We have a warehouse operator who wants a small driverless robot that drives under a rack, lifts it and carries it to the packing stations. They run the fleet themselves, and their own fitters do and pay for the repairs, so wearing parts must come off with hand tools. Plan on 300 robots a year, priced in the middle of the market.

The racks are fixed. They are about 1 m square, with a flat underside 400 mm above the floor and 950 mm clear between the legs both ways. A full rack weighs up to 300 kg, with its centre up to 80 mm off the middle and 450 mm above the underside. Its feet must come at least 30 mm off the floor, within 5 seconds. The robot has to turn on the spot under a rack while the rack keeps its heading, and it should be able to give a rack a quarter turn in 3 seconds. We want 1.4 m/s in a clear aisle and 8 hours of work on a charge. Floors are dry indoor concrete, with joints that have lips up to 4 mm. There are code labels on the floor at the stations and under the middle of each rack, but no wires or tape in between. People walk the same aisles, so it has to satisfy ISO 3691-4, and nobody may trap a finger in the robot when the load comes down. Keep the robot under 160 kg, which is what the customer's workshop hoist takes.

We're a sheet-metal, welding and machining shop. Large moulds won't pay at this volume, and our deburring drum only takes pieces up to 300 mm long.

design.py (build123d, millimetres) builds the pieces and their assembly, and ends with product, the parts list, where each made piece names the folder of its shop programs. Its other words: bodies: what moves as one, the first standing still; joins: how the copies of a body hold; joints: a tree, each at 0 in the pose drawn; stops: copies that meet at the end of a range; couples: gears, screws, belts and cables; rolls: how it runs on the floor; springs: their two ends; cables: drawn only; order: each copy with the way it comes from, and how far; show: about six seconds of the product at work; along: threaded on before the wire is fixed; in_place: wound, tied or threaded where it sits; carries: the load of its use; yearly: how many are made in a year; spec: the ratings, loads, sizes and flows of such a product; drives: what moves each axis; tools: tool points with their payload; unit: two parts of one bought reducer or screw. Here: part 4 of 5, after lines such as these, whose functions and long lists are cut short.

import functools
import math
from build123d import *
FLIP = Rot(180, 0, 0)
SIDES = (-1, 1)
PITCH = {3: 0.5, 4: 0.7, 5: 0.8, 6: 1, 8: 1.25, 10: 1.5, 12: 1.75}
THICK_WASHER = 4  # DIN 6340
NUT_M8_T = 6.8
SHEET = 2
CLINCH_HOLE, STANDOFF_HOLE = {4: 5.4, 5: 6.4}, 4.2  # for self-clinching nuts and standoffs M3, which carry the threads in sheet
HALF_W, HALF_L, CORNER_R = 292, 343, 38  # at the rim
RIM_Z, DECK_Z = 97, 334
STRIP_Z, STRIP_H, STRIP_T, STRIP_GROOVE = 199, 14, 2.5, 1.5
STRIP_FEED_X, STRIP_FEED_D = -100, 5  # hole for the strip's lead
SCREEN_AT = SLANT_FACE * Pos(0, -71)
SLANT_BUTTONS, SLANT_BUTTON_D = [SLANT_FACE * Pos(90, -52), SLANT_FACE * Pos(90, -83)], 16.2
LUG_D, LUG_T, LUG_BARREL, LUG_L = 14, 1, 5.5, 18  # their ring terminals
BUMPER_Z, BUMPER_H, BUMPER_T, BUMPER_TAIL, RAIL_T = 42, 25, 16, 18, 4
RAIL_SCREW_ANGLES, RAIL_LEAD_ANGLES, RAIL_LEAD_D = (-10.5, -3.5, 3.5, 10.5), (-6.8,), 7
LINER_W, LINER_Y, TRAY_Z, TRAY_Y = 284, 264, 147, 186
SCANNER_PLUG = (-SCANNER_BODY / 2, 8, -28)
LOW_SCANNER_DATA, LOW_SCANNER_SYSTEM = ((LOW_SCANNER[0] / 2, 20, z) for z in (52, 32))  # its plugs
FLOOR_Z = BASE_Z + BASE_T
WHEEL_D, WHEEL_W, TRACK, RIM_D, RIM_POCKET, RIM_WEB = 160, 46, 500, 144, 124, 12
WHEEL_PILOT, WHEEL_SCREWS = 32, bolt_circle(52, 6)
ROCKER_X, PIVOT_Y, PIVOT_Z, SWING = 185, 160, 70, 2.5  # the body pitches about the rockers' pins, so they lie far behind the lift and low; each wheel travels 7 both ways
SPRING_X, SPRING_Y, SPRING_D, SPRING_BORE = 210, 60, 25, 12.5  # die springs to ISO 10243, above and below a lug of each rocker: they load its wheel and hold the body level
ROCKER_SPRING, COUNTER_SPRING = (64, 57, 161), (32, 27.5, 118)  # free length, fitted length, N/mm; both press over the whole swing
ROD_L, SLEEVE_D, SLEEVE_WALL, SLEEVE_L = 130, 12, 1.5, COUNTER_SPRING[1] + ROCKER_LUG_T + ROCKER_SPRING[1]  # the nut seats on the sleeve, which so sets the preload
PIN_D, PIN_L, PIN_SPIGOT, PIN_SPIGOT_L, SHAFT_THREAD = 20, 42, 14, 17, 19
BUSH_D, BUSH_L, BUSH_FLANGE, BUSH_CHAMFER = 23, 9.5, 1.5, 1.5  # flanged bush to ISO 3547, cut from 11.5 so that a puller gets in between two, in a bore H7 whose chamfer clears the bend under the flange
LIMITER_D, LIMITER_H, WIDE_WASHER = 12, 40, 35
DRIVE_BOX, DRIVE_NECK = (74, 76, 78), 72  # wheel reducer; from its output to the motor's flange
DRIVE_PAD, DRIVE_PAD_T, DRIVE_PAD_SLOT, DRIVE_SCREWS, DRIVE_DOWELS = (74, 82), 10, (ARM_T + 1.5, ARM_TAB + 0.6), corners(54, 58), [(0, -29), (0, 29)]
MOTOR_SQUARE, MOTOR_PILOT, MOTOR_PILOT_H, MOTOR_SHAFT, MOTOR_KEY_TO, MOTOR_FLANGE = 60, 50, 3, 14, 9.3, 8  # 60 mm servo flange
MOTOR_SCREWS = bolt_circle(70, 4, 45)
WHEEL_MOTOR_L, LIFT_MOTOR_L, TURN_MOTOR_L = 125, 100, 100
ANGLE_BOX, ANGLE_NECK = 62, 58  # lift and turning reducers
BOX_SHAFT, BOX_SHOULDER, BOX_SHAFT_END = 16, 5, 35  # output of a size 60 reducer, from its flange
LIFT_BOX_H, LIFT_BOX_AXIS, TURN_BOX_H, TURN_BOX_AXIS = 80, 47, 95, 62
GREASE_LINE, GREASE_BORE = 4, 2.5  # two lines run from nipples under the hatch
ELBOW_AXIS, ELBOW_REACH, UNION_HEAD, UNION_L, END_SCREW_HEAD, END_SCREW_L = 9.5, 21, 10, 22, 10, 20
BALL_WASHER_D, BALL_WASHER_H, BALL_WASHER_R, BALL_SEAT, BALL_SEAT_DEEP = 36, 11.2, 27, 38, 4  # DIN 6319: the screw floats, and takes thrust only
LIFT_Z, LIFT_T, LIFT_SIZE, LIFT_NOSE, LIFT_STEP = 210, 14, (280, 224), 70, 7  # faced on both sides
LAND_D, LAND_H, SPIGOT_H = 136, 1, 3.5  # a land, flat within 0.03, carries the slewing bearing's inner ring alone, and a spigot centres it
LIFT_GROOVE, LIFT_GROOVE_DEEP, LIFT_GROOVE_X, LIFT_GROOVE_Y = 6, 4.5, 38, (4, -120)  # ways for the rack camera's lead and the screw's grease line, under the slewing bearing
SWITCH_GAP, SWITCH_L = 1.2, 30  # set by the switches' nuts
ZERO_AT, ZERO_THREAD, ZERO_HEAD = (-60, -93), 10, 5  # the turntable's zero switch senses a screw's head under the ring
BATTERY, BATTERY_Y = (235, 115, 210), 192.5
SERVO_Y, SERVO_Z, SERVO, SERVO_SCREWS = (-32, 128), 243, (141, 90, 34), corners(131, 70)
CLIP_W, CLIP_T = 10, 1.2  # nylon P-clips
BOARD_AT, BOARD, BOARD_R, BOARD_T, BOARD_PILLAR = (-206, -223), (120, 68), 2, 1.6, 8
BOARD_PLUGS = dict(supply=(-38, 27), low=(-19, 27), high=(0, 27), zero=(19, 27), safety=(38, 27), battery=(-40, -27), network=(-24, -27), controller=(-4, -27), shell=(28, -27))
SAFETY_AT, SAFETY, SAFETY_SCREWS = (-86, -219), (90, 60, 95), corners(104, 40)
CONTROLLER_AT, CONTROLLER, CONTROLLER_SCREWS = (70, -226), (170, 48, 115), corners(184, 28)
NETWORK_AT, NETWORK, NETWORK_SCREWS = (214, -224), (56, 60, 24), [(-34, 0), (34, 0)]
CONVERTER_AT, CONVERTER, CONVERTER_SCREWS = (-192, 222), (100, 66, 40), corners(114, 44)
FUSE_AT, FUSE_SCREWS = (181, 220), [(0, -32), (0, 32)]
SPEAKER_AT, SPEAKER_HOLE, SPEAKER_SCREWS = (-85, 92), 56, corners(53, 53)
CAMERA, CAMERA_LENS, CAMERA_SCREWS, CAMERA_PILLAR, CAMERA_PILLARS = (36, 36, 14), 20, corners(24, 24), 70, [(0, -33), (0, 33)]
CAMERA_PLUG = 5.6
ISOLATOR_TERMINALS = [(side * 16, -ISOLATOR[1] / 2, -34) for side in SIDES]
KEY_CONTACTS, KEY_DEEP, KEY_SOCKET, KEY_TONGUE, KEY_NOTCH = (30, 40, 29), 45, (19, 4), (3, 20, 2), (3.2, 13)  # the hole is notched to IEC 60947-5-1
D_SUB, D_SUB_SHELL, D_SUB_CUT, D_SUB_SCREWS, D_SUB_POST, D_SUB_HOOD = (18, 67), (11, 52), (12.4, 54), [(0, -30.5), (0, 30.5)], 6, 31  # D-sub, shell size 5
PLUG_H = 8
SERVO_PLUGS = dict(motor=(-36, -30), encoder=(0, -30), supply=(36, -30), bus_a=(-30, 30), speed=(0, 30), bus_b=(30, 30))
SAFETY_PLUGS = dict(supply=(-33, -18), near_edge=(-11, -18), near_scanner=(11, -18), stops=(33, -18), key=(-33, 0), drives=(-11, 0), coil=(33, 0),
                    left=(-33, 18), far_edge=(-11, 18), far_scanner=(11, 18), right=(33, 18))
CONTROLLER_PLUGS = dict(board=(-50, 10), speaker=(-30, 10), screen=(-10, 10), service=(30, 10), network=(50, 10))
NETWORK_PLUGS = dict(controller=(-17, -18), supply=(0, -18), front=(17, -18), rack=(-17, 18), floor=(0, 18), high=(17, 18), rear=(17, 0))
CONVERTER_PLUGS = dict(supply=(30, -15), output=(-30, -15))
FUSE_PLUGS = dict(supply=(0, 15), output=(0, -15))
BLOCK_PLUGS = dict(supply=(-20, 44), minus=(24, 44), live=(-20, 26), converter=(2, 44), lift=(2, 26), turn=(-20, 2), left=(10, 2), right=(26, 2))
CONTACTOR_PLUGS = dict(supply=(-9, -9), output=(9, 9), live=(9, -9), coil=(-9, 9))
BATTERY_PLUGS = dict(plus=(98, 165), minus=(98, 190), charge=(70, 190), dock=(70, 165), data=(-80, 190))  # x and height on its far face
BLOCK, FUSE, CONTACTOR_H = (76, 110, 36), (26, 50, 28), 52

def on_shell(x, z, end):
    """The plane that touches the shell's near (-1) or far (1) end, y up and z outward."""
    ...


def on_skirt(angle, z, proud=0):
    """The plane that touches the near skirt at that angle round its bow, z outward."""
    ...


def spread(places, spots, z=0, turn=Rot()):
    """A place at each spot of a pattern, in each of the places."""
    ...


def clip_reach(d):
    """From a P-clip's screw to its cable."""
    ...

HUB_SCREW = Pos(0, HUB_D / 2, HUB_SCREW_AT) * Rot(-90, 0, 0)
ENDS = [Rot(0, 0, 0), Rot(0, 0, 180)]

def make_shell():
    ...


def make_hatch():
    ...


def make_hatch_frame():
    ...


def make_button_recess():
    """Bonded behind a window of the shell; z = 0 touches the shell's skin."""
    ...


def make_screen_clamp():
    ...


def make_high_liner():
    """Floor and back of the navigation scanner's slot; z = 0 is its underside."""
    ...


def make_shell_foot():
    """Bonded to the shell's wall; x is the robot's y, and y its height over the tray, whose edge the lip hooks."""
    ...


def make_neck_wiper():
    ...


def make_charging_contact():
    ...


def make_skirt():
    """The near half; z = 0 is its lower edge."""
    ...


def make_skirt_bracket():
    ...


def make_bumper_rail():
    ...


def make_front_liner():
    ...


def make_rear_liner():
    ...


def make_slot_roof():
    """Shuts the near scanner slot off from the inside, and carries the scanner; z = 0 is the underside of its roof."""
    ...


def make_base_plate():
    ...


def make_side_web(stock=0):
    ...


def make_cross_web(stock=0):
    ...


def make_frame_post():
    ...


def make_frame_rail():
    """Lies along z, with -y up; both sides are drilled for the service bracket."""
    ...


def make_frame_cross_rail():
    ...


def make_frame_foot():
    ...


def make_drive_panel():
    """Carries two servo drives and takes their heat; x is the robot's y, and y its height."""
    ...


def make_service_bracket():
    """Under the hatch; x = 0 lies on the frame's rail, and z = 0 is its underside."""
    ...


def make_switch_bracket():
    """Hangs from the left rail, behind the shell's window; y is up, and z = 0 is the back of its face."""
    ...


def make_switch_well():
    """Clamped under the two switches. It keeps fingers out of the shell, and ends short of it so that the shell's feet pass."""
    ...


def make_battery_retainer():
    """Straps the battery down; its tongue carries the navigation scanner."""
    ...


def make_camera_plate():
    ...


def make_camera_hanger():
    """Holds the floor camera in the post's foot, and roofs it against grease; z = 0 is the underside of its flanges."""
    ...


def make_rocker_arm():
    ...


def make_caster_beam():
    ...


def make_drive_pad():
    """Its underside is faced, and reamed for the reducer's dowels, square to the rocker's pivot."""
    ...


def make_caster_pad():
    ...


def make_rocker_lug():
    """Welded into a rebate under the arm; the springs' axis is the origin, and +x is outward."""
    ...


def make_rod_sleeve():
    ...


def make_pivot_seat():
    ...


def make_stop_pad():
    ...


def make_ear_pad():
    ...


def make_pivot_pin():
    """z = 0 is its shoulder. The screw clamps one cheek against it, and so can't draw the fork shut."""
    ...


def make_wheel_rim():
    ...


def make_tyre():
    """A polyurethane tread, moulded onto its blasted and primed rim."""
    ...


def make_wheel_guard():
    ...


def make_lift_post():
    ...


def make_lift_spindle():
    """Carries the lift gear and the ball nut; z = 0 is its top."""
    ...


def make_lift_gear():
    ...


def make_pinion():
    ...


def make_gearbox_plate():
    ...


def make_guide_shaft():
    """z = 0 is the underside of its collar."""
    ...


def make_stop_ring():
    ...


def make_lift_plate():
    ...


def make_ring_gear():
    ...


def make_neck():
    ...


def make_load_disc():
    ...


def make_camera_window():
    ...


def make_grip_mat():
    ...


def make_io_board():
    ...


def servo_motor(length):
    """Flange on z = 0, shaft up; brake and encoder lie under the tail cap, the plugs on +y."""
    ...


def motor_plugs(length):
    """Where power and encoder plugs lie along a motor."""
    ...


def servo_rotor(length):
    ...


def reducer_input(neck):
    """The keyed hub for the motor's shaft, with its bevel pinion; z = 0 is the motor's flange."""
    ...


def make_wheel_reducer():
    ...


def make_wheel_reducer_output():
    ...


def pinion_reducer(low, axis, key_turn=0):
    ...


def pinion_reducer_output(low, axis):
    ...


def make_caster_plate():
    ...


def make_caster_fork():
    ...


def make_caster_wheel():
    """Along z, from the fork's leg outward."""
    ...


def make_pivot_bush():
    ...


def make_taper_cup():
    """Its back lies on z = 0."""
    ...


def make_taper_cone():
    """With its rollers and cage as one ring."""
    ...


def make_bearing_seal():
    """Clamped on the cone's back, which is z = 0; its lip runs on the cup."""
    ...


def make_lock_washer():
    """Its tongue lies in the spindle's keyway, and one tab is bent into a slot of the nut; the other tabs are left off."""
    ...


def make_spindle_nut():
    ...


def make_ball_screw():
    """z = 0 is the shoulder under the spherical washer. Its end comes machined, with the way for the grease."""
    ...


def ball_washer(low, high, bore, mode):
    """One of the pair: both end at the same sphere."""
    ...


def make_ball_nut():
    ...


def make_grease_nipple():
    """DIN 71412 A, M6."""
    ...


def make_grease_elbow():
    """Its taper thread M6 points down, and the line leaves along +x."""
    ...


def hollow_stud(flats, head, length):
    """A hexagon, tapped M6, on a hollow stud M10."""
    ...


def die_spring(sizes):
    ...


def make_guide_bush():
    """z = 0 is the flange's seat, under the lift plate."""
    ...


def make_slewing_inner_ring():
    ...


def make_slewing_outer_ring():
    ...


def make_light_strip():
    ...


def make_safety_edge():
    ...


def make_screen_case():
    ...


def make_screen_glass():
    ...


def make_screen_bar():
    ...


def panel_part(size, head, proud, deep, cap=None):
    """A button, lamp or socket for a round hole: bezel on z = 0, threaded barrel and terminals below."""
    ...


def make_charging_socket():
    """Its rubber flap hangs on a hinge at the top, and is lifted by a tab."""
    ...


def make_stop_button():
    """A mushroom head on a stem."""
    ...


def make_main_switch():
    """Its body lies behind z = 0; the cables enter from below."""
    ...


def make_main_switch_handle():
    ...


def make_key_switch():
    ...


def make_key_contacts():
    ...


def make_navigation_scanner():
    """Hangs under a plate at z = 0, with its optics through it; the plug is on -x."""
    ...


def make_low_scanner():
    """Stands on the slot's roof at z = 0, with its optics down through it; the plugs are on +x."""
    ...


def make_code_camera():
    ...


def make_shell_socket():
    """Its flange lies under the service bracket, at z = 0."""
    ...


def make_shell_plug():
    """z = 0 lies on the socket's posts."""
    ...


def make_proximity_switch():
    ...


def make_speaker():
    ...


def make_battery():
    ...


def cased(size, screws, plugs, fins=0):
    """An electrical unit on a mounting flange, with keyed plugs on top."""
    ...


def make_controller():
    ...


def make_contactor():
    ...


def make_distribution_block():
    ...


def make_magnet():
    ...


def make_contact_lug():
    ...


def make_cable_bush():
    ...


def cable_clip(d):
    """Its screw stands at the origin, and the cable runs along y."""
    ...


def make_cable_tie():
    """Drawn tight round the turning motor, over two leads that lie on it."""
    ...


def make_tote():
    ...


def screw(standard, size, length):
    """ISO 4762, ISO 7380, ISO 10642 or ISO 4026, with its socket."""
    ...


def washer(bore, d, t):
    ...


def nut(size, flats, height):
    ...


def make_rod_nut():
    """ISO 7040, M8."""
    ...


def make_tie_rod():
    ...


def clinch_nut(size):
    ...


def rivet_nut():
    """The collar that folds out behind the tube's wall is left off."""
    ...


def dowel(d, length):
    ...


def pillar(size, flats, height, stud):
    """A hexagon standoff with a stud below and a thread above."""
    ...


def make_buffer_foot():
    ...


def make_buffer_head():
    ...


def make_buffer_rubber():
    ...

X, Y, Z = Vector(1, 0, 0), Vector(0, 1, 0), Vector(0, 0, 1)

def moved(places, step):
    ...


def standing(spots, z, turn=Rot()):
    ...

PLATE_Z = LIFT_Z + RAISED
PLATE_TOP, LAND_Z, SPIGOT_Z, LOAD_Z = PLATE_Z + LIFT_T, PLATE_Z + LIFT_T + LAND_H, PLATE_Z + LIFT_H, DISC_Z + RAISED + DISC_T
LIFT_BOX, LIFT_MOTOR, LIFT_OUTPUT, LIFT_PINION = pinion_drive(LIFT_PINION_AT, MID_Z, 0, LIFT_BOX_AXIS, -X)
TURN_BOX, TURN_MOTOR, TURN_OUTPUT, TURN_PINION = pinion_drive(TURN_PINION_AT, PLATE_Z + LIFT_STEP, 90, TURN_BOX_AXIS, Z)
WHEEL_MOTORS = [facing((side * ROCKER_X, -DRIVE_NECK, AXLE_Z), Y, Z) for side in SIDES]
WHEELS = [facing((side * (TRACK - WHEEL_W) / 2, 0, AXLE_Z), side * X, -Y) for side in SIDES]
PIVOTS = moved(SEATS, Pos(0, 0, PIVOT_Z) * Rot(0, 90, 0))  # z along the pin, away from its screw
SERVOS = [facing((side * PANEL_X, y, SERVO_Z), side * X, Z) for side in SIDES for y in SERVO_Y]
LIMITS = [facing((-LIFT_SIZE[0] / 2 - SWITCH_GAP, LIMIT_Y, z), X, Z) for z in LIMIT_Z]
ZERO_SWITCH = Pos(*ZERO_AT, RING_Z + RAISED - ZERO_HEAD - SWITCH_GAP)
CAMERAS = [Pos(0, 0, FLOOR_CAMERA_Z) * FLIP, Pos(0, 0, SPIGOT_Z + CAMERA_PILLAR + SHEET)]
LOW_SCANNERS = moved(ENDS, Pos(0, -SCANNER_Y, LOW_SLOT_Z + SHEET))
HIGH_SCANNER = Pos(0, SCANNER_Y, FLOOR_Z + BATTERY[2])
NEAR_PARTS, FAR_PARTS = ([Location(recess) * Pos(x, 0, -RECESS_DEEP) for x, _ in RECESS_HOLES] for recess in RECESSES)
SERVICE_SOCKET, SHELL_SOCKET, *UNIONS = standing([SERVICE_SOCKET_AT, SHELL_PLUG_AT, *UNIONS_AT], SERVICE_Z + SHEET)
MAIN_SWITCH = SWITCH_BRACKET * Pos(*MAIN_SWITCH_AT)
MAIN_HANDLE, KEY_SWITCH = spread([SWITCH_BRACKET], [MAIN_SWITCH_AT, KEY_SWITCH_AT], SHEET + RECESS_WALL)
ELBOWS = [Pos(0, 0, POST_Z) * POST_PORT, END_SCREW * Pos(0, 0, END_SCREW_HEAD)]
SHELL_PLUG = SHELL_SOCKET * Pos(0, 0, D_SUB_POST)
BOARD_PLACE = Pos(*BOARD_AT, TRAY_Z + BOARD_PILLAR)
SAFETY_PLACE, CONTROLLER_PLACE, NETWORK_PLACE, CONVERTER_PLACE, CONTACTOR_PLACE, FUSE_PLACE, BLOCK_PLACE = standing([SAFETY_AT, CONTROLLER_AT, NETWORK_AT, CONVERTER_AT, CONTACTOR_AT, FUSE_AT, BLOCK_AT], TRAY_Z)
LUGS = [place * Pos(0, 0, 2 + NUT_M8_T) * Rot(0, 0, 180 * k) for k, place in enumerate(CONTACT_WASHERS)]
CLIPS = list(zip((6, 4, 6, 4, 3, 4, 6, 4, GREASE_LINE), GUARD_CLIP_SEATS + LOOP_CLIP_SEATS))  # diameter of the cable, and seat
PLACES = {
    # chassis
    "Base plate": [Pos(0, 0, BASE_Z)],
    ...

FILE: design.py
# Screws: standard, size, length. All from M5 up, and the hub screws, go in with medium threadlocker.
SCREWS = {
    "Foot screw": (4762, 6, 16), "Seat screw": (10642, 8, 20), "Pin screw": (4762, 8, 20), "Caster screw": (7380, 8, 14), "Wheel reducer screw": (4762, 8, 20),
    "Motor screw": (4762, 5, 16), "Hub screw": (4026, 4, 4), "Wheel screw": (4762, 8, 25), "Guard screw": (7380, 5, 8), "Post screw": (10642, 6, 20), "Gearbox plate screw": (4762, 6, 25),
    "Lift reducer screw": (10642, 5, 20), "Pinion screw": (7380, 5, 12), "Ball nut screw": (7380, 8, 40), "Port screw": (4026, 6, 6), "Guide screw": (4762, 8, 20),
    "Bush screw": (4762, 5, 20), "Turn reducer screw": (4762, 5, 16), "Slewing screw": (4762, 8, 30), "Ring screw": (4762, 8, 25), "Neck screw": (4762, 8, 20), "Disc screw": (10642, 8, 25),
    "Skirt screw": (10642, 5, 16), "Rail screw": (10642, 4, 8), "Liner screw": (7380, 5, 8), "Scanner screw": (7380, 3, 8), "Camera plate screw": (7380, 4, 8),
    "Camera screw": (7380, 3, 8), "Speaker screw": (4762, 4, 10), "Retainer screw": (7380, 5, 8), "Panel screw": (7380, 4, 16), "Servo screw": (4762, 4, 8),
    "Board screw": (4762, 3, 6), "Front tray screw": (4762, 4, 8), "Rear tray screw": (4762, 4, 8), "Service screw": (7380, 4, 12),
    "Shell screw": (10642, 4, 8), "Screen screw": (4762, 3, 6), "Roof screw": (7380, 4, 6), "Clip screw": (7380, 4, 8), "Zero screw": (4762, 5, 8),
    "Limiter screw": (7380, 8, 60), "Collar screw": (4762, 12, 30), "Hanger screw": (7380, 4, 10), "Plug screw": (4762, 3, 35), "Low scanner screw": (7380, 4, 8), "Main switch screw": (7380, 4, 20),
}


def copies(name, part=None):
    part = part or screw(*SCREWS[name])
    return [place * part for place in PLACES[name]]

# ---------------------------------------------------------------- cables

BEND = 3.6  # radius, in diameters
LOOP_Z = PLATE_Z + 15  # where the lift's loops begin to arch: so long, they follow its whole travel
POWER, SIGNAL, DATA, GREASE = "#e06818 rubber", "black rubber", "#2c5fb4 rubber", "#e8e2c8 plastic"


def plug(place, spot, height):
    return Location(place) * Pos(*spot, height + PLUG_H)


def plugs(place, spots, height):
    return {name: plug(place, spot, height) for name, spot in spots.items()}


def behind(place, deep, x=0):
    return Location(place) * Pos(x, 0, -deep) * FLIP


def heading(spot, way):
    return Plane(spot, z_dir=way).location


def motor_ends(place, length):
    return [place * Pos(0, MOTOR_SQUARE / 2 + 12, z) * Rot(-90, 0, 0) for z in motor_plugs(length)]


def scanner_end(place, spot):
    return place * Pos(spot) * Rot(0, math.copysign(90, spot[0]), 0) * Pos(0, 0, 10)


def camera_end(place):
    return place * Pos(-CAMERA[0] / 2 - CAMERA_PLUG, 0, CAMERA[2] / 2) * Rot(0, -90, 0)


def hood_end(end, side, z):
    """Where a lead enters the near (-1) or far (1) end of the shell's plug."""
    return heading((SHELL_PLUG * Pos(side * D_SUB[0] / 4, end * D_SUB[1] / 2, z)).position, end * Y)


def socket_end(y):
    return behind(SHELL_SOCKET * Pos(0, y), SHEET + 14)


def clipped(k, way):
    """Where a cable leaves the k-th clip."""
    d, seat = CLIPS[k]
    return heading((seat * Pos(-clip_reach(d), 0, d / 2 + CLIP_T)).position + way * CLIP_W / 2, way)


def point(body, spot, way):
    return [body, [round(v, 2) for v in spot], [round(v, 4) for v in way]]


def run(body, d, start, route="", end=None):
    """A stretch that lies on one body, as points and directions. It leaves start and meets end along their z.
    Route lists the x, y or z that it runs to next; a bare letter is that of the end."""
    radius = BEND * d
    spots = [start.position, (start * Pos(0, 0, radius)).position]
    last = (end * Pos(0, 0, radius)).position if end else None
    for word in route.split():
        axis = "xyz".index(word[0])
        spots.append(Vector(*[value if k != axis else float(word[1:]) if word[1:] else tuple(last)[k] for k, value in enumerate(spots[-1])]))
    spots += [last, end.position] if end else []
    spots = spots[:1] + [b for a, b in zip(spots, spots[1:]) if (b - a).length > 0.01]
    ways = [(b - a).normalized() for a, b in zip(spots, spots[1:])]
    points = [(spots[0], ways[0])]
    for corner, before, after in zip(spots[1:], ways, ways[1:]):
        half = math.radians(before.get_angle(after)) / 2
        if half > 0.01:
            reach, middle = radius * math.tan(half), corner + (after - before).normalized() * radius * (1 / math.cos(half) - 1)
            points += [(corner - before * reach, before), (middle, (before + after).normalized()), (corner + after * reach, after)]
    points.append((spots[-1], ways[-1]))
    points = points[:1] + [b for a, b in zip(points, points[1:]) if (b[0] - a[0]).length > 0.5]
    return [point(body, spot, way) for spot, way in points]


def slack(d, start, body, *stretch):
    """A stretch on a rocker or the lift, and the free loop from there into the clip that start leaves."""
    points, mouth = run(body, d, *stretch), (start * Pos(0, 0, -CLIP_W)).position
    if body == "lift":
        foot = Vector(mouth.X, mouth.Y, LOOP_Z)
        across = foot - Vector(points[-1][1])
        points += [point("frame", foot - across / 2 + Z * across.length / 2, across.normalized()), point("frame", foot, -Z)]
    return points + [point("frame", mouth, Plane(start).z_dir)]


def cable(d, finish, start, route, end, moving=None):
    """moving: body, plug and route of the stretch that comes before start."""
    before = slack(d, start, *moving) if moving else []
    return {"d": d, "finish": finish, "through": before + run("frame", d, start, route, end)}


IO = {name: BOARD_PLACE * Pos(*spot, BOARD_T + (11 if name == "supply" else 7)) for name, spot in BOARD_PLUGS.items()}
PC, LAN = plugs(CONTROLLER_PLACE, CONTROLLER_PLUGS, CONTROLLER[2]), plugs(NETWORK_PLACE, NETWORK_PLUGS, NETWORK[2])
SAFE = plugs(SAFETY_PLACE, SAFETY_PLUGS, SAFETY[2])
DCDC, RELAY = plugs(CONVERTER_PLACE, CONVERTER_PLUGS, CONVERTER[2]), plugs(CONTACTOR_PLACE, CONTACTOR_PLUGS, CONTACTOR_H)
LINK, WAYS = plugs(FUSE_PLACE, FUSE_PLUGS, FUSE[2]), plugs(BLOCK_PLACE, BLOCK_PLUGS, BLOCK[2])
LEFT_DRIVE, TURN_DRIVE, RIGHT_DRIVE, LIFT_DRIVE = (plugs(place, SERVO_PLUGS, SERVO[2]) for place in SERVOS)
PACK = {name: heading((x, BATTERY_Y + BATTERY[1] / 2 + PLUG_H, FLOOR_Z + z), Y) for name, (x, z) in BATTERY_PLUGS.items()}
LEFT_ENDS, RIGHT_ENDS = (motor_ends(place, WHEEL_MOTOR_L) for place in WHEEL_MOTORS)
LIFT_ENDS, TURN_ENDS = motor_ends(LIFT_MOTOR, LIFT_MOTOR_L), motor_ends(TURN_MOTOR, TURN_MOTOR_L)
EDGE_ENDS = [end * behind(on_skirt(*RAIL_LEAD_ANGLES, BUMPER_Z, RAIL_T), 0) for end in ENDS]
LUG_ENDS = [lug * Pos(LUG_L, 0, LUG_BARREL / 2 - 0.2) * Rot(0, 90, 0) for lug in LUGS]
ISOLATOR_ENDS = [MAIN_SWITCH * Pos(spot) * Rot(90, 0, 0) * Pos(0, 0, PLUG_H) for spot in ISOLATOR_TERMINALS]
ELBOW_ENDS = moved(ELBOWS, Pos(ELBOW_REACH, 0, ELBOW_AXIS) * Rot(0, 90, 0))
IN_GROOVE = PLATE_TOP + (LAND_H - LIFT_GROOVE_DEEP) / 2
ON_MOTOR = PLATE_Z + LIFT_STEP - TURN_BOX_AXIS + MOTOR_SQUARE / 2 + 2.1  # two leads lie on the turning motor, under its tie

# Rails
#   48 V, 60 A, single 10 mm2: battery plus, main fuse, main switch, contactor, the block's switched bar; battery minus to the block's minus bar
#     a link from the contactor's inlet feeds the block's live bar. Twin cables leave the block: 2.5 mm2 behind 20 A to each drive, 1.5 mm2 behind 10 A to the converter
#   48 V, 20 A, 4 mm2: charging socket and docking contacts, to the battery's one-way charge port, so that the bare contacts carry no voltage from the cells
#   24 V, 10 A, 1.5 mm2: converter to the IO board; it stays on after a stop. Six branches, 4.6 A in all; with the others at full load, the converter gives each fuse over twice its rating:
#     controller and screen 1 A (fuse 2 A); network switch, and over Ethernet the navigation scanner and two cameras, 0.55 A (1 A); lamps, light strip and buttons 0.6 A (1 A);
#     safety controller, low scanners and contactor 0.9 A (2 A); the drives' logic and four brakes 1.5 A (2.5 A); proximity switches and the board's own 5 V 0.05 A (0.5 A)
#   From the battery: 90 W standing, 140 W travelling empty at 1 m/s, 225 W laden; a shift of 20, 40 and 40 % with its lifts takes 170 W, or 8.7 hours on 90 % of 1640 Wh
# Drivers and inputs
#   wheel motors (11 A, 33 A peak): the front drive of each side; lift motor: right rear drive; turning motor: left rear drive (6 A, 12 A peak each)
#     all four have a spring brake; 4 x 1.5 + 2 x 0.5 mm2, and an encoder cable each. The wheels' drives pass their encoders' signals on to the safety controller
#   safety controller, inputs: stop button and emergency stop (two contacts each), both edges (end resistor), both low scanners (two outputs each), both wheels' encoders,
#     the contactor's mirror contact, key switch, and reset, which acts when it is let go
#     outputs: three pairs of field-select lines to each low scanner, both ends of the contactor's coil, and the drives' two torque-off channels, speed limit and brake release
#   fields, chosen by the wheels' speed and direction, for 0.15 s of response, a stop at 0.5 m/s2, 145 of rack past the bumper and 100 to spare: the leading scanner guards 0.4 m up to 0.3 m/s, 0.7 m to 0.6,
#     1.4 m to 1 and 3 m to 1.57, as wide as the rack but short of its legs, and the trailing one nothing; both guard the turning circle on the spot. Up to 0.05 m/s a docking field leaves out the charger or rack; the edges stay live
#   a broken field ramps the wheels down and holds their torque off; the contactor stays in, and the robot goes on 2 s after the field is clear
#   a stop button or an edge ramps all four axes down; then the torque goes, the brakes close and the contactor drops, until a reset
#   the lift's current tells the controller that the robot is laden: it then reverses at 0.3 m/s at most, turns under the rack to run forwards, turns the rack only in zones closed to people, and sets down a load under which its inertial sensor finds the body tilting by 0.5 degrees
#   key switch: left, it opens the wheels' brakes with the torque off, so that the robot is pushed by hand (a charger feeds this when the battery is flat);
#     right, it overrides edges and scanners at a crawl while reset is held, so that the robot backs off what it has touched, or lowers its load
#   start and mode buttons, lamps, light strip, the lift's two end switches and the turntable's zero: IO board.   Screen, speaker, service socket: controller
#   CAN: controller, IO board, battery, safety controller and the four drives, whose bus cable also carries 24 V and the safety outputs. There is no fan: the drives are cooled by their panels
# All leads of the shell end in one plug under the hatch, and lift off with it
# All cores have thin ETFE insulation, and each run is drawn at the diameter of its braided sleeve
# The safety edges' leads part at plugs behind the skirts, which are left off, as are the ties of the resting harness
CABLES = [
    # battery and 48 V
    cable(8, POWER, PACK["plus"], "y296 z140 x z y", LINK["supply"]),
    cable(8, POWER, LINK["output"], "z296 y-116 x36 y x-136 z180 x", ISOLATOR_ENDS[0]),
    cable(8, POWER, ISOLATOR_ENDS[1], "z184 x-268 y128 x z244 y", RELAY["supply"]),
    cable(8, POWER, RELAY["output"], "z236 x", WAYS["supply"]),
    cable(8, POWER, RELAY["live"], "z236 x", WAYS["live"]),
    cable(8, SIGNAL, PACK["minus"], "y292 x y", WAYS["minus"]),
    cable(6, POWER, WAYS["left"], "z220 y120 z176 x-240 z260 y z", LEFT_DRIVE["supply"]),
    cable(6, POWER, WAYS["right"], "z y", RIGHT_DRIVE["supply"]),
    cable(6, POWER, WAYS["lift"], "z y", LIFT_DRIVE["supply"]),
    cable(6, POWER, WAYS["turn"], "z220 y112 z168 x y156 z y", TURN_DRIVE["supply"]),
    cable(5, POWER, WAYS["converter"], "z y292 x160 y256 x y", DCDC["supply"]),
    # motors with their brakes, and encoders
    cable(6, POWER, clipped(0, Y), "y-40 z260 y z", LEFT_DRIVE["motor"], ("left rocker", LEFT_ENDS[0])),
    cable(4, SIGNAL, clipped(1, Y), "y0 x-208 y x-240 z", LEFT_DRIVE["encoder"], ("left rocker", LEFT_ENDS[1])),
    cable(6, POWER, clipped(2, Y), "y-24 z260 y z", RIGHT_DRIVE["motor"], ("right rocker", RIGHT_ENDS[0])),
    cable(4, SIGNAL, clipped(3, Y), "y z", RIGHT_DRIVE["encoder"], ("right rocker", RIGHT_ENDS[1])),
    cable(6, POWER, LIFT_ENDS[0], "y128 z160 x172 y48 z x y", LIFT_DRIVE["motor"]),
    cable(4, SIGNAL, LIFT_ENDS[1], "z140 x120 y140 x224 y96 z y", LIFT_DRIVE["encoder"]),
    cable(6, POWER, clipped(6, -Z), "z168 y-96 x-248 z y", TURN_DRIVE["motor"], ("lift", TURN_ENDS[0], f"z{LOOP_Z}")),
    cable(4, SIGNAL, clipped(5, -Z), "y-108 z300 y x z", TURN_DRIVE["encoder"], ("lift", TURN_ENDS[1], f"z{LOOP_Z}")),
    # 24 V and the bus
    cable(5, SIGNAL, DCDC["output"], "y168 x-280 y-160 x y", IO["supply"]),
    cable(4, SIGNAL, IO["controller"], "z x y", PC["board"]),
    cable(3, SIGNAL, IO["network"], "z196 y-272 x48 z140 x z y", LAN["supply"]),
    cable(3, SIGNAL, IO["battery"], "z200 x-216 y x z", PACK["data"]),
    cable(4, SIGNAL, IO["safety"], "z188 y z x", SAFE["supply"]),
    cable(4, SIGNAL, SAFE["drives"], "z292 x y-128 z244 y z", LEFT_DRIVE["bus_b"]),
    cable(4, SIGNAL, LEFT_DRIVE["bus_a"], "y", TURN_DRIVE["bus_b"]),
    cable(4, SIGNAL, TURN_DRIVE["bus_a"], "y196 z304 x z y", LIFT_DRIVE["bus_b"]),
    cable(4, SIGNAL, LIFT_DRIVE["bus_a"], "y", RIGHT_DRIVE["bus_b"]),
    # the contactor's coil and mirror contact, key switch, edges, the low scanners' supply, outputs and field selection, and the wheels' speeds
    cable(3, SIGNAL, SAFE["coil"], "x-20 z224 y-196 z248 x204 y x", RELAY["coil"]),
    cable(3, SIGNAL, behind(KEY_SWITCH, KEY_DEEP), "x-144 y z280 x", SAFE["key"]),
    cable(3, SIGNAL, EDGE_ENDS[0], "y-307 x-232 y-176 z212 y z272 x", SAFE["near_edge"]),
    cable(3, SIGNAL, EDGE_ENDS[1], "y304 z92 x-120 y136 x-144 y-176 z244 x z268 y", SAFE["far_edge"]),
    cable(5, SIGNAL, scanner_end(LOW_SCANNERS[0], LOW_SCANNER_SYSTEM), "z200 x z y", SAFE["near_scanner"]),
    cable(5, SIGNAL, scanner_end(LOW_SCANNERS[1], LOW_SCANNER_SYSTEM), "x-128 y184 x-204 z292 y x", SAFE["far_scanner"]),
    cable(4, SIGNAL, LEFT_DRIVE["speed"], "z224 y x-164 z x", SAFE["left"]),
    cable(4, SIGNAL, RIGHT_DRIVE["speed"], "y x", SAFE["right"]),
    # switches of lift and turntable
    cable(3, SIGNAL, behind(LIMITS[0], SWITCH_L), "x z192 y", IO["low"]),
    cable(3, SIGNAL, behind(LIMITS[1], SWITCH_L), "x y-172 z y", IO["high"]),
    cable(3, SIGNAL, clipped(4, -Z), "z184 x-212 y x", IO["zero"], ("lift", behind(ZERO_SWITCH, SWITCH_L), f"y-128 x-105 z{LOOP_Z}")),
    # controller, scanners and cameras
    cable(3, SIGNAL, Pos(*SPEAKER_AT, FLOOR_Z + 33), "z116 y-156 x z y", PC["speaker"]),
    cable(4, DATA, behind(SERVICE_SOCKET, 20), "y-248 z x y", PC["service"]),
    cable(4, DATA, PC["network"], "x160 y-184 z y x", LAN["controller"]),
    cable(4, DATA, scanner_end(LOW_SCANNERS[0], LOW_SCANNER_DATA), "y-312 z148 y-272 x200 z y x", LAN["front"]),
    cable(4, DATA, scanner_end(LOW_SCANNERS[1], LOW_SCANNER_DATA), "y312 z240 y256 x272 y x", LAN["rear"]),
    cable(4, DATA, scanner_end(HIGH_SCANNER, SCANNER_PLUG), "y268 x112 y300 x272 y x", LAN["high"]),
    cable(4, DATA, camera_end(CAMERAS[0]), "x-68 z112 y-144 x36 z172 x z208 y", LAN["floor"]),
    cable(4, DATA, clipped(7, -Z), "z148 x y-152 z y", LAN["rack"], ("lift", camera_end(CAMERAS[1]), f"z{IN_GROOVE} y-160 z{ON_MOTOR} x-110 z{LOOP_Z}")),
    # grease lines, polyamide 4 x 0.85: to the post's bearings, and through the screw to the ball nut
    cable(GREASE_LINE, GREASE, ELBOW_ENDS[0], "x104 z88 y-116 z220 x y", behind(UNIONS[1], UNION_L)),
    cable(GREASE_LINE, GREASE, clipped(8, -Z), "x228 z212 y x", behind(UNIONS[0], UNION_L), ("lift", ELBOW_ENDS[1], f"x{LIFT_GROOVE_X} z{IN_GROOVE} y-136 z{ON_MOTOR} x110 z{LOOP_Z}")),
    # from the shell's socket
    cable(7, POWER, socket_end(21), "y256 z172 x y308 z", PACK["charge"]),
    cable(7, POWER, socket_end(11), "x196 y-104 z296 y200 z y304 x", PACK["dock"]),
    cable(4, SIGNAL, socket_end(-2), "z236 x216 z268 x y", SAFE["stops"]),
    cable(5, SIGNAL, socket_end(-12), "z y-180 x-140 y x", IO["shell"]),
    cable(4, SIGNAL, socket_end(-22), "z244 y-256 x z y", PC["screen"]),
    # on the shell, into its plug
    cable(7, POWER, behind(NEAR_PARTS[0], 30), "x108 z232 x z", hood_end(-1, 1, 5)),
    cable(4, POWER, LUG_ENDS[1], "x156 z248 y244 x y204 z", hood_end(1, 1, 5)),
    cable(4, SIGNAL, LUG_ENDS[0], "x-124 z244 y208 z x", hood_end(1, 1, 15)),
    cable(3, SIGNAL, behind(NEAR_PARTS[1], 30), "z x", hood_end(-1, 1, 15)),
    cable(3, SIGNAL, behind(FAR_PARTS[0], 30), "z248 y208 z324 x y184 z", hood_end(1, -1, 5)),
    cable(3, SIGNAL, behind(FAR_PARTS[1], 30), "x-156 z248 y208 z308 x220 y184 z280 y160 z x", hood_end(1, -1, 15)),
    cable(3, SIGNAL, behind(NEAR_PARTS[2], 24), "z184 x280 y-252 z x", hood_end(-1, 1, 25)),
    cable(3, SIGNAL, behind(FAR_PARTS[2], 24), "z248 x-164 y204 z x220 y180 x", hood_end(1, -1, 25)),
    cable(3, SIGNAL, behind(SLANT_BUTTONS[0], 28), "x z", hood_end(-1, -1, 20)),
    cable(3, SIGNAL, behind(SLANT_BUTTONS[1], 28), "y-260 z x", hood_end(-1, -1, 12)),
    cable(4, SIGNAL, behind(SCREEN_AT, 30, -25), "x52 z x", hood_end(-1, -1, 27)),
    cable(3, SIGNAL, behind(on_shell(STRIP_FEED_X, STRIP_Z, -1), STRIP_GROOVE), "y-292 z244 x84 y-256 z268 x z", hood_end(-1, -1, 4)),
]


if __name__ == "__main__":
    assembly = Compound(children=[
        *copies("Base plate", make_base_plate()),  # Base plate
        *copies("Side web", make_side_web()),  # Side web
        *copies("Cross web", make_cross_web()),  # Cross web
        *copies("Frame foot", make_frame_foot()),  # Frame foot
        *copies("Frame post", make_frame_post()),  # Frame post
        *copies("Frame rail", make_frame_rail()),  # Frame rail
        *copies("Frame cross rail", make_frame_cross_rail()),  # Frame cross rail
        *copies("Panel rivet nut", rivet_nut()),  # Panel rivet nut
        *copies("Shell rivet nut", rivet_nut()),  # Shell rivet nut
        *copies("Service rivet nut", rivet_nut()),  # Service rivet nut
        *copies("Foot screw"),  # Foot screw
        *copies("Pivot seat", make_pivot_seat()),  # Pivot seat
        *copies("Stop pad", make_stop_pad()),  # Stop pad
        *copies("Ear pad", make_ear_pad()),  # Ear pad
        *copies("Limiter sleeve", washer(8.4, LIMITER_D, LIMITER_H)),  # Limiter sleeve
        *copies("Limiter washer", washer(8.4, WIDE_WASHER, THICK_WASHER)),  # Limiter washer
        *copies("Limiter screw"),  # Limiter screw
        *copies("Seat dowel", dowel(6, 14)),  # Seat dowel
        *copies("Seat screw"),  # Seat screw
        *copies("Pivot pin", make_pivot_pin()),  # Pivot pin
        *copies("Pin washer", washer(8.4, 23, THICK_WASHER)),  # Pin washer
        *copies("Pin screw"),  # Pin screw
        *copies("Pivot bush", make_pivot_bush()),  # Pivot bush
        *copies("Rocker arm", make_rocker_arm()),  # Rocker arm
        *copies("Rocker lug", make_rocker_lug()),  # Rocker lug
        *copies("Tie rod", make_tie_rod()),  # Tie rod
        *copies("Rod sleeve", make_rod_sleeve()),  # Rod sleeve
        *copies("Counter spring", die_spring(COUNTER_SPRING)),  # Counter spring
        *copies("Rocker spring", die_spring(ROCKER_SPRING)),  # Rocker spring
        *copies("Rod washer", washer(8.4, 23, THICK_WASHER)),  # Rod washer
        *copies("Rod nut", make_rod_nut()),  # Rod nut
        *copies("Caster beam", make_caster_beam()),  # Caster beam
        *copies("Drive pad", make_drive_pad()),  # Drive pad
        *copies("Drive dowel", dowel(6, 14)),  # Drive dowel
        *copies("Caster pad", make_caster_pad()),  # Caster pad
        *copies("Caster plate", make_caster_plate()),  # Caster plate
        *copies("Caster fork", make_caster_fork()),  # Caster fork
        *copies("Caster wheel", make_caster_wheel()),  # Caster wheel
        *copies("Caster screw"),  # Caster screw
        *copies("Wheel reducer", make_wheel_reducer()),  # Wheel reducer
        *copies("Wheel reducer input", reducer_input(DRIVE_NECK)),  # Wheel reducer input
        *copies("Wheel reducer output", make_wheel_reducer_output()),  # Wheel reducer output
        *copies("Wheel motor", servo_motor(WHEEL_MOTOR_L)),  # Wheel motor
        *copies("Wheel motor rotor", servo_rotor(WHEEL_MOTOR_L)),  # Wheel motor rotor
        *copies("Wheel reducer screw"),  # Wheel reducer screw
        *copies("Motor screw"),  # Motor screw
        *copies("Hub screw"),  # Hub screw
        *copies("Wheel rim", make_wheel_rim()),  # Wheel rim
        *copies("Tyre", make_tyre()),  # Tyre
        *copies("Wheel screw"),  # Wheel screw
        *copies("Wheel guard", make_wheel_guard()),  # Wheel guard
        *copies("Guard screw"),  # Guard screw
        *copies("Guard nut", clinch_nut(4)),  # Guard nut
        *copies("Lift post", make_lift_post()),  # Lift post
        *copies("Grease elbow", make_grease_elbow()),  # Grease elbow
        *copies("Post screw"),  # Post screw
        *copies("Taper cup", make_taper_cup()),  # Taper cup
        *copies("Taper cone", make_taper_cone()),  # Taper cone
        *copies("Bearing seal", make_bearing_seal()),  # Bearing seal
        *copies("Lift spindle", make_lift_spindle()),  # Lift spindle
        *copies("Lock washer", make_lock_washer()),  # Lock washer
        *copies("Spindle nut", make_spindle_nut()),  # Spindle nut
        *copies("Gearbox plate", make_gearbox_plate()),  # Gearbox plate
        *copies("Gearbox plate screw"),  # Gearbox plate screw
        *copies("Lift reducer", pinion_reducer(LIFT_BOX_H, LIFT_BOX_AXIS, key_turn=90)),  # Lift reducer
        *copies("Lift reducer input", reducer_input(ANGLE_NECK)),  # Lift reducer input
        *copies("Lift reducer output", pinion_reducer_output(LIFT_BOX_H, LIFT_BOX_AXIS)),  # Lift reducer output
        *copies("Lift motor", servo_motor(LIFT_MOTOR_L)),  # Lift motor
        *copies("Lift motor rotor", servo_rotor(LIFT_MOTOR_L)),  # Lift motor rotor
        *copies("Lift reducer screw"),  # Lift reducer screw
        *copies("Pinion", make_pinion()),  # Pinion
        *copies("Pinion washer", washer(5.3, 20, 1.5)),  # Pinion washer
        *copies("Pinion screw"),  # Pinion screw
        *copies("Lift gear", make_lift_gear()),  # Lift gear
        *copies("Ball nut", make_ball_nut()),  # Ball nut
        *copies("Port screw"),  # Port screw
        *copies("Ball nut screw"),  # Ball nut screw
        *copies("Ball screw", make_ball_screw()),  # Ball screw
        *copies("Spherical washer", ball_washer(0, BALL_WASHER_H, 21, Mode.INTERSECT)),  # Spherical washer

        *copies("Spherical seat", ball_washer(BALL_WASHER_H - 7.5, BALL_WASHER_H, 23.2, Mode.SUBTRACT)),  # Spherical seat
        *copies("End washer", washer(10.5, 28, THICK_WASHER)),  # End washer
        *copies("End screw", hollow_stud(17, END_SCREW_HEAD, END_SCREW_L)),  # End screw
        *copies("Guide shaft", make_guide_shaft()),  # Guide shaft
        *copies("Collar screw"),  # Collar screw
        *copies("Stop ring", make_stop_ring()),  # Stop ring
        *copies("Guide washer", washer(8.4, WIDE_WASHER, THICK_WASHER)),  # Guide washer
        *copies("Guide screw"),  # Guide screw
        *copies("Lift plate", make_lift_plate()),  # Lift plate
        *copies("Guide bush", make_guide_bush()),  # Guide bush
        *copies("Bush screw"),  # Bush screw
        *copies("Turn reducer", pinion_reducer(TURN_BOX_H, TURN_BOX_AXIS)),  # Turn reducer
        *copies("Turn reducer input", reducer_input(ANGLE_NECK)),  # Turn reducer input
        *copies("Turn reducer output", pinion_reducer_output(TURN_BOX_H, TURN_BOX_AXIS)),  # Turn reducer output
        *copies("Turn motor", servo_motor(TURN_MOTOR_L)),  # Turn motor
        *copies("Turn motor rotor", servo_rotor(TURN_MOTOR_L)),  # Turn motor rotor
        *copies("Turn reducer screw"),  # Turn reducer screw
        *copies("Slewing inner ring", make_slewing_inner_ring()),  # Slewing inner ring
        *copies("Slewing outer ring", make_slewing_outer_ring()),  # Slewing outer ring
        *copies("Slewing screw"),  # Slewing screw
        *copies("Ring screw"),  # Ring screw
        *copies("Ring gear", make_ring_gear()),  # Ring gear
        *copies("Zero screw"),  # Zero screw
        *copies("Neck", make_neck()),  # Neck
        *copies("Neck screw"),  # Neck screw
        *copies("Load disc", make_load_disc()),  # Load disc
        *copies("Disc screw"),  # Disc screw
        *copies("Camera window", make_camera_window()),  # Camera window
        *copies("Grip mat", make_grip_mat()),  # Grip mat
        *copies("Tote", make_tote()),  # Tote
        *copies("Skirt", make_skirt()),  # Skirt
        *copies("Skirt bracket", make_skirt_bracket()),  # Skirt bracket
        *copies("Skirt nut", clinch_nut(5)),  # Skirt nut
        *copies("Skirt screw"),  # Skirt screw
        *copies("Bumper rail", make_bumper_rail()),  # Bumper rail
        *copies("Rail screw"),  # Rail screw
        *copies("Rail nut", clinch_nut(4)),  # Rail nut
        *copies("Cable bush", make_cable_bush()),  # Cable bush
        *copies("Safety edge", make_safety_edge()),  # Safety edge
        *copies("Short pillar", pillar(5, 8, RIM_Z - SHEET - FLOOR_Z, 7)),  # Short pillar
        *copies("Long pillar", pillar(5, 8, TRAY_Z - SHEET - FLOOR_Z, 7)),  # Long pillar
        *copies("Front liner", make_front_liner()),  # Front liner
        *copies("Rear liner", make_rear_liner()),  # Rear liner
        *copies("Slot roof", make_slot_roof()),  # Slot roof
        *copies("Roof screw"),  # Roof screw
        *copies("Roof nut", clinch_nut(4)),  # Roof nut
        *copies("Liner screw"),  # Liner screw
        *copies("Low scanner", make_low_scanner()),  # Low scanner
        *copies("Low scanner screw"),  # Low scanner screw
        *copies("Navigation scanner", make_navigation_scanner()),  # Navigation scanner
        *copies("Scanner screw"),  # Scanner screw
        *copies("Camera hanger", make_camera_hanger()),  # Camera hanger
        *copies("Hanger screw"),  # Hanger screw
        *copies("Camera pillar", pillar(4, 7, CAMERA_PILLAR, 7)),  # Camera pillar
        *copies("Camera plate", make_camera_plate()),  # Camera plate
        *copies("Camera plate screw"),  # Camera plate screw
        *copies("Code camera", make_code_camera()),  # Code camera
        *copies("Camera screw"),  # Camera screw
        *copies("Proximity switch", make_proximity_switch()),  # Proximity switch
        *copies("Switch nut", nut(8, 13, 4)),  # Switch nut
        *copies("Speaker", make_speaker()),  # Speaker
        *copies("Speaker screw"),  # Speaker screw
        *copies("Battery", make_battery()),  # Battery
        *copies("Battery retainer", make_battery_retainer()),  # Battery retainer
        *copies("Retainer screw"),  # Retainer screw
        *copies("Drive panel", make_drive_panel()),  # Drive panel
        *copies("Panel screw"),  # Panel screw
        *copies("Servo drive", cased((SERVO[0] - 24, *SERVO[1:]), SERVO_SCREWS, SERVO_PLUGS.values(), fins=12)),  # Servo drive
        *copies("Servo screw"),  # Servo screw
        *copies("Servo nut", clinch_nut(4)),  # Servo nut
        *copies("Loop nut", clinch_nut(4)),  # Loop nut
        *copies("Cable clip 3", cable_clip(3)),  # Cable clip 3
        *copies("Cable clip 4", cable_clip(4)),  # Cable clip 4
        *copies("Cable clip 6", cable_clip(6)),  # Cable clip 6
        *copies("Clip screw"),  # Clip screw
        *copies("Cable tie", make_cable_tie()),  # Cable tie
        *copies("IO board", make_io_board()),  # IO board
        *copies("Board pillar", washer(3, STANDOFF_HOLE, SHEET + BOARD_PILLAR)),  # Board pillar
        *copies("Board screw"),  # Board screw
        *copies("Controller", make_controller()),  # Controller
        *copies("Safety controller", cased(SAFETY, SAFETY_SCREWS, SAFETY_PLUGS.values())),  # Safety controller
        *copies("Network switch", cased(NETWORK, NETWORK_SCREWS, NETWORK_PLUGS.values())),  # Network switch
        *copies("Front tray screw"),  # Front tray screw
        *copies("Front tray nut", clinch_nut(4)),  # Front tray nut
        *copies("Converter", cased(CONVERTER, CONVERTER_SCREWS, CONVERTER_PLUGS.values(), fins=10)),  # Converter
        *copies("Contactor", make_contactor()),  # Contactor
        *copies("Main fuse", cased(FUSE, FUSE_SCREWS, FUSE_PLUGS.values())),  # Main fuse
        *copies("Distribution block", make_distribution_block()),  # Distribution block
        *copies("Rear tray screw"),  # Rear tray screw
        *copies("Rear tray nut", clinch_nut(4)),  # Rear tray nut
        *copies("Service bracket", make_service_bracket()),  # Service bracket
        *copies("Service screw"),  # Service screw
        *copies("Switch bracket", make_switch_bracket()),  # Switch bracket
        *copies("Switch well", make_switch_well()),  # Switch well
        *copies("Main switch", make_main_switch()),  # Main switch
        *copies("Main switch handle", make_main_switch_handle()),  # Main switch handle
        *copies("Main switch screw"),  # Main switch screw
        *copies("Key switch", make_key_switch()),  # Key switch
        *copies("Key contacts", make_key_contacts()),  # Key contacts
        *copies("Grease union", hollow_stud(14, UNION_HEAD, UNION_L)),  # Grease union
        *copies("Union nut", nut(10, 14, 3)),  # Union nut
        *copies("Grease nipple", make_grease_nipple()),  # Grease nipple
        *copies("Service socket", panel_part(16, 20, 10, 20)),  # Service socket
        *copies("Shell socket", make_shell_socket()),  # Shell socket
        *copies("Socket post", pillar(3, 5, D_SUB_POST, 6)),  # Socket post
        *copies("Shell plug", make_shell_plug()),  # Shell plug
        *copies("Plug screw"),  # Plug screw
        *copies("Shell", make_shell()),  # Shell
        *copies("Shell foot", make_shell_foot()),  # Shell foot
        *copies("Buffer foot", make_buffer_foot()),  # Buffer foot
        *copies("Buffer rubber", make_buffer_rubber()),  # Buffer rubber
        *copies("Buffer head", make_buffer_head()),  # Buffer head
        *copies("Neck wiper", make_neck_wiper()),  # Neck wiper
        *copies("Shell screw"),  # Shell screw
        *copies("High liner", make_high_liner()),  # High liner
        *copies("Hatch", make_hatch()),  # Hatch
        *copies("Hatch frame", make_hatch_frame()),  # Hatch frame
        *copies("Magnet", make_magnet()),  # Magnet
        *copies("Light strip", make_light_strip()),  # Light strip
        *copies("Screen case", make_screen_case()),  # Screen case
        *copies("Screen glass", make_screen_glass()),  # Screen glass
        *copies("Screen bar", make_screen_bar()),  # Screen bar
        *copies("Screen clamp", make_screen_clamp()),  # Screen clamp
        *copies("Screen screw"),  # Screen screw
        *copies("Start button", panel_part(16, 18, 1.5, 28, (14, 1.5))),  # Start button
        *copies("Mode button", panel_part(16, 18, 1.5, 28, (14, 1.5))),  # Mode button
        *copies("Button recess", make_button_recess()),  # Button recess
        *copies("Charging socket", make_charging_socket()),  # Charging socket
        *copies("Stop button", make_stop_button()),  # Stop button
        *copies("Emergency stop", panel_part(22, 26, 12, 30, (30, 9))),  # Emergency stop
        *copies("Reset button", panel_part(19, 22, 2, 30, (16, 1.5))),  # Reset button
        *copies("Status lamp", panel_part(16, 19, 2, 24, (16, 4))),  # Status lamp
        *copies("Panel nut M22", nut(22, 26, 2.5)),  # Panel nut M22
        *copies("Panel nut M19", nut(19, 22, 2.5)),  # Panel nut M19
        *copies("Panel nut M16", nut(16, 19, 2.5)),  # Panel nut M16
        *copies("Charging contact", make_charging_contact()),  # Charging contact
        *copies("Contact washer", washer(8.4, 24, 2)),  # Contact washer
        *copies("Contact nut", nut(8, 13, NUT_M8_T)),  # Contact nut
        *copies("Contact lug", make_contact_lug()),  # Contact lug
        *copies("Lug nut", nut(8, 13, NUT_M8_T)),  # Lug nut
    ])


# ---------------------------------------------------------------- the product

def every(*names):
    return [f"{name}-{k + 1}" for name in names for k in range(len(PLACES[name]))]


def share(name, k, of):
    """The copies that belong to the k-th of several like assemblies."""
    count = len(PLACES[name]) // of
    return every(name)[k * count:(k + 1) * count]


def one(k, *names):
    return [f"{name}-{k + 1}" for name in names]


def fitted(name, holders, how):
    """Joins the copies, in equal shares, to those holders."""
    return [[copy, holder, how] for k, holder in enumerate(holders) for copy in share(name, k, len(holders))]


def made(name, material, finish, **words):
    return {name: {"folder": name.lower().replace(" ", "_"), "material": material, "finish": finish, **words}}


def bought(sold_as, material, finish, grams, threads=(), **words):
    return {"bought": sold_as, "material": material, "finish": finish, "grams": grams, **({"threads": list(threads)} if threads else {}), **words}


def thread(size, depth, places, male=False, pitch=None):
    """Threads that run from each place along its -z."""
    return [{"male": male, "d": size, "pitch": pitch or PITCH[size], "from": list(place.position), "to": list((place * Pos(0, 0, -depth)).position)} for place in places]


def motor_threads(neck, axis):
    return thread(5, 11, spread([Pos(0, neck, -axis) * Rot(-90, 0, 0)], MOTOR_SCREWS))


def panel_piece(sold_as, finish, grams, size):
    return bought(sold_as, "PA6", finish, grams, thread(size, 14, [Pos()], True, 1))


def pillar_piece(size, height, stud, grams):
    return bought(f"male-female hexagon standoff M{size} x {height} + {stud}, steel", "mild steel", "zinc steel", grams, thread(size, stud, [Pos()], True) + thread(size, min(height - 1.5, 12), [Pos(0, 0, height)]))


def nut_piece(size, flats, height, grams):
    return bought(f"hex lock nut M{size}x1, {flats} across flats, {height} high", "brass", "nickel", grams, thread(size, height, [Pos(0, 0, height)], pitch=1))


def gear_drive(name, motor, reducer, grams, housing_threads, output_threads):
    case, rotor, housing, output = grams
    return {f"{name} motor": bought(motor, "aluminium", "black paint", case), f"{name} motor rotor": bought(motor, "steel", "ground steel", rotor),
            f"{name} reducer": bought(reducer, "aluminium", "aluminium", housing, housing_threads), f"{name} reducer input": bought(reducer, "steel", "ground steel", 110, thread(4, 4, [HUB_SCREW])),
            f"{name} reducer output": bought(reducer, "steel", "ground steel", output, output_threads)}


def put(copies, way=Z, travel=40):
    return {"put": [copies] if isinstance(copies, str) else copies, "from": [round(v, 6) for v in way], "travel": travel}


def group(name, first, *steps):
    return {"group": name, "steps": [{"put": [first]}, *steps]}


def way_of(place):
    """The way that a place's z points."""
    return Plane(Location(place)).z_dir


def hinge(name, on, place, **words):
    return {"name": name, "type": "hinge", "on": on, "moves": name, "at": list(place.position), "axis": list(way_of(place)), **words}


def one_by_one(name, k=0, of=1):
    """Puts each copy of a share in along its own axis."""
    return [put(copy, way_of(place), 20) for copy, place in zip(every(name), PLACES[name]) if copy in share(name, k, of)]


def motor_steps(name, k, motor, number):
    back = -way_of(motor)
    return [put(one(k, f"{name} motor", f"{name} motor rotor"), back), put(share("Motor screw", number, 4), back, 140), put(one(number, "Hub screw"), way_of(PLACES["Hub screw"][number]))]


def caster_steps(k):
    return [put(one(k, "Caster plate", "Caster fork") + share("Caster wheel", k, 4), -Z, 80), put(share("Caster screw", k, 4), -Z, 80)]


def pivot_steps(k):
    along = way_of(PIVOTS[k])
    return [put(share("Pivot bush", k, 3)[0], along), put(share("Pivot bush", k, 3)[1], -along), put(one(k, "Pivot seat"), -Z, 70),
            put(one(k, "Pivot pin"), along, 70), put(one(k, "Pin washer"), -along), put(one(k, "Pin screw"), -along)]


def rocker_steps(k, side):
    return [group(f"{side} rocker", *one(k, "Rocker arm"), put(one(k, "Drive pad", "Caster pad", "Rocker lug"), -Z), put(share("Drive dowel", k, 2), -Z), *pivot_steps(k),
                  put(one(k, "Wheel reducer", "Wheel reducer input", "Wheel reducer output"), -Z, 100), put(share("Wheel reducer screw", k, 2)), *motor_steps("Wheel", k, WHEEL_MOTORS[k], k)),
            put(one(k, "Tie rod")), put(one(k, "Rod sleeve"), Z, ROD_L), put(one(k, "Counter spring"), Z, ROD_L), put(f"@{side} rocker", Z, 180)]


def wheel_steps(k, side):
    """A wheel comes from below, as it does when it is changed."""
    out = way_of(WHEELS[k])
    return [group(f"{side} guard", *one(k, "Wheel guard"), put(share("Guard nut", k, 2), -Z, 20)), put(f"@{side} guard", Z, 140), put(share("Guard screw", k, 2), Z, 150),
            group(f"{side} wheel", *one(k, "Wheel rim"), {"put": one(k, "Tyre"), "in_place": "poured"}),
            {"put": [f"@{side} wheel"], "path": [list(10 * out), [0, 0, -WHEEL_D]]}, put(share("Wheel screw", k, 2), out, 70)]


def camera_group(k, name, mount):
    look = way_of(CAMERAS[k])
    return group(name, mount, put(one(k, "Code camera"), look), put(share("Camera screw", k, 2), -look))


def skirt_steps(k):
    return [group(f"skirt {k + 1}", *one(k, "Skirt"), put(share("Skirt bracket", k, 2), Z, 90), put(share("Skirt nut", k, 2)), *one_by_one("Rail nut", k, 2),
                  put(one(k, "Bumper rail"), Y * SIDES[k]), *one_by_one("Rail screw", k, 2), put(one(k, "Safety edge"), Y * SIDES[k]), *one_by_one("Cable bush", k, 2)),
            put(f"@skirt {k + 1}", Y * SIDES[k], HALF_L + 10), put(share("Skirt screw", k, 2), -Z, 25)]


def panel_steps(k, *fittings):
    out = SIDES[k] * X
    return [group(f"panel {k + 1}", *one(k, "Drive panel"), put(share("Servo nut", k, 2), -out), *fittings), put(f"@panel {k + 1}", out, 150), put(share("Panel screw", k, 2), out),
            put(one(k, "Limiter sleeve"), Z, 190), put(one(k, "Limiter washer"), Z, 150), put(one(k, "Limiter screw"), Z, 210),
            put(share("Servo drive", k, 2), out, 130), put(share("Servo screw", k, 2), out, 60)]


def through_panel(part, its_nut, place):
    return [put(part, way_of(place), 60), put(its_nut, -way_of(place), 45)]


def roller_bodies(k):
    return {f"swivel {k + 1}": one(k, "Caster fork"), f"caster {k + 1}": share("Caster wheel", k, 4)}


def caster_parts(k):
    return one(k, "Caster pad", "Caster plate") + share("Caster screw", k, 4)


HANDS = list(enumerate(("left", "right")))
S235, S355, DC01, AL6061, AL5052 = "mild steel S235", "structural steel S355", "steel DC01", "aluminium 6061-T6", "aluminium 5052-H32"
GLOSS, BLACK, GREY, CHASSIS = "#101016 paint", "#141416 paint", "#9aa6aa paint", "dark grey paint"
CASTER = "low twin-wheel swivel castor 80, 100 high, top plate 84 x 64, polyurethane, 150 kg"
TAPER = "taper roller bearing 32012, 60 x 95 x 23"
BALL_SCREW = "ball screw and short nut 32 x 10, thread 131 long, 24 kN"
BUFFER = "rubber buffer mount 15 x 15 M4, stud 10 mm, tapped 5 deep"
CONNECTOR = "mixed D-sub connector 36W4, four 40 A and 32 signal contacts"
SLEWING = "sealed bolted crossed roller bearing 90 x 210 x 25, rings counterbored from opposite faces, static 76.8 kN"
MAIN = "rotary cam switch 63 A, 60 V DC, 2 positions 0-1, two poles in series, plate 64 x 64"
KEY = "panel key switch 22 mm, 3 positions, maintained, 2 NO, 3 A"
SCREEN = "touch screen 5 inch with light bar, 24 V 4 W"

product = {
    "name": "Lifting warehouse robot, 300 kg",
    "yearly": 300,
    "pieces": {
        **made("Shell", "ABS", GLOSS), **made("Hatch", "ABS", GLOSS), **made("Hatch frame", "ABS", "black plastic"), **made("High liner", "ABS", "black plastic"),
        **made("Shell foot", "ABS", "black plastic"), **made("Neck wiper", "felt", "#202020 rubber"), **made("Camera hanger", DC01, "zinc steel"),
        **made("Button recess", "PA12", "black plastic"), **made("Screen clamp", DC01, "zinc steel"), **made("Charging contact", "brass C360", "nickel"),
        **made("Skirt", DC01, GREY), **made("Skirt bracket", DC01, GREY), **made("Bumper rail", AL5052, BLACK), **made("Front liner", DC01, BLACK), **made("Rear liner", DC01, BLACK),
        **made("Slot roof", DC01, BLACK), **made("Camera window", "acrylic", "clear"),
        **made("Base plate", S355, CHASSIS), **made("Side web", S235, CHASSIS), **made("Cross web", S235, CHASSIS),
        **made("Frame foot", S235, CHASSIS), **made("Frame post", S235, CHASSIS), **made("Frame rail", S235, CHASSIS), **made("Frame cross rail", S235, CHASSIS),
        **made("Drive panel", AL5052, "aluminium"), **made("Service bracket", DC01, "zinc steel"), **made("Battery retainer", DC01, BLACK), **made("Camera plate", DC01, "zinc steel"),
        **made("Switch bracket", DC01, "zinc steel"), **made("Switch well", "ABS", "black plastic"), **made("Rocker lug", S235, CHASSIS), **made("Rod sleeve", S235, "zinc steel"),
        **made("Rocker arm", S235, CHASSIS), **made("Caster beam", S235, CHASSIS), **made("Drive pad", S235, CHASSIS), **made("Caster pad", S235, CHASSIS),
        **made("Pivot seat", S235, "blackened steel"), **made("Stop pad", "rubber NBR", "black rubber"), **made("Ear pad", "rubber NBR", "black rubber"), **made("Pivot pin", "steel C45", "ground steel"),
        **made("Wheel rim", S235, "blackened steel"), **made("Wheel guard", DC01, "zinc steel"),
        **made("Tyre", "TPU", "#c8601c rubber"),
        **made("Lift post", S235, "blackened steel"), **made("Lift spindle", "alloy steel 42CrMo4", "blackened steel"), **made("Gearbox plate", S355, "zinc steel"),
        **made("Lift gear", "alloy steel 42CrMo4", "blackened steel"), **made("Pinion", "case-hardening steel 16MnCr5", "grey steel"), **made("Ring gear", "alloy steel 42CrMo4", "blackened steel"),
        **made("Guide shaft", "steel C45", "ground steel"), **made("Stop ring", "rubber NBR", "black rubber"), **made("Lift plate", S235, "zinc steel", threads=thread(8, LIFT_T, standing([ZERO_AT], LIFT_T), pitch=1)),
        **made("Neck", AL6061, BLACK), **made("Load disc", AL6061, "#1c1d20 paint"), **made("Grip mat", "rubber NBR", "#222528 rubber"), **made("IO board", "FR4", "green plastic"),
        **gear_drive("Wheel", "servo motor 48 V 400 W, 1.27 N m at 3000 rpm, with spring brake and absolute sine-cosine safety encoder", "right-angle planetary reducer 16:1 with flange output and lip seal", (1450, 350, 1700, 750),
                     motor_threads(DRIVE_NECK, DRIVE_BOX[0] / 2) + thread(8, 13, [Pos(side * DRIVE_BOX[2] / 2, y, x - DRIVE_BOX[0] / 2) * Rot(0, side * 90, 0) for side in SIDES for x, y in DRIVE_SCREWS]),
                     thread(8, 16, standing(WHEEL_SCREWS, (TRACK - WHEEL_W - DRIVE_BOX[0]) / 2 - ROCKER_X))),
        **gear_drive("Lift", "servo motor 48 V 200 W, 0.64 N m at 3000 rpm, with spring brake and absolute encoder", "right-angle planetary reducer 10:1, size 60, shaft 16 in taper roller bearings, radial 2.8 kN", (1100, 250, 1100, 330),
                     motor_threads(ANGLE_NECK, LIFT_BOX_AXIS) + thread(5, 13, standing(MOTOR_SCREWS, 0)), thread(5, 13, [Pos(0, 0, BOX_SHAFT_END)])),
        **gear_drive("Turn", "servo motor 48 V 200 W, 0.64 N m at 3000 rpm, with spring brake and absolute encoder", "right-angle planetary reducer 40:1, size 60, shaft 16 in taper roller bearings, radial 2.8 kN", (1100, 250, 1400, 400),
                     motor_threads(ANGLE_NECK, TURN_BOX_AXIS) + thread(5, 13, standing(MOTOR_SCREWS, 0)), thread(5, 13, [Pos(0, 0, BOX_SHAFT_END)])),
        "Caster plate": bought(CASTER, "steel", "zinc steel", 280),
        "Caster fork": bought(CASTER, "steel", "zinc steel", 320),
        "Caster wheel": bought(CASTER, "polyurethane on nylon", "#c8601c plastic", 85),
        "Pivot bush": bought(f"flanged composite bush {PIN_D} x {BUSH_D} x 11.5, flange 30, cut to {BUSH_L}", "steel, bronze and PTFE", "bronze", 10.5),
        **{name: bought(f"compression die spring ISO 10243 {colour}, {SPRING_D} x {free} free length, {rate} N/mm", "spring steel", f"{colour} paint", grams)
           for name, (free, _, rate), colour, grams in (("Rocker spring", ROCKER_SPRING, "yellow", 85), ("Counter spring", COUNTER_SPRING, "blue", 36))},
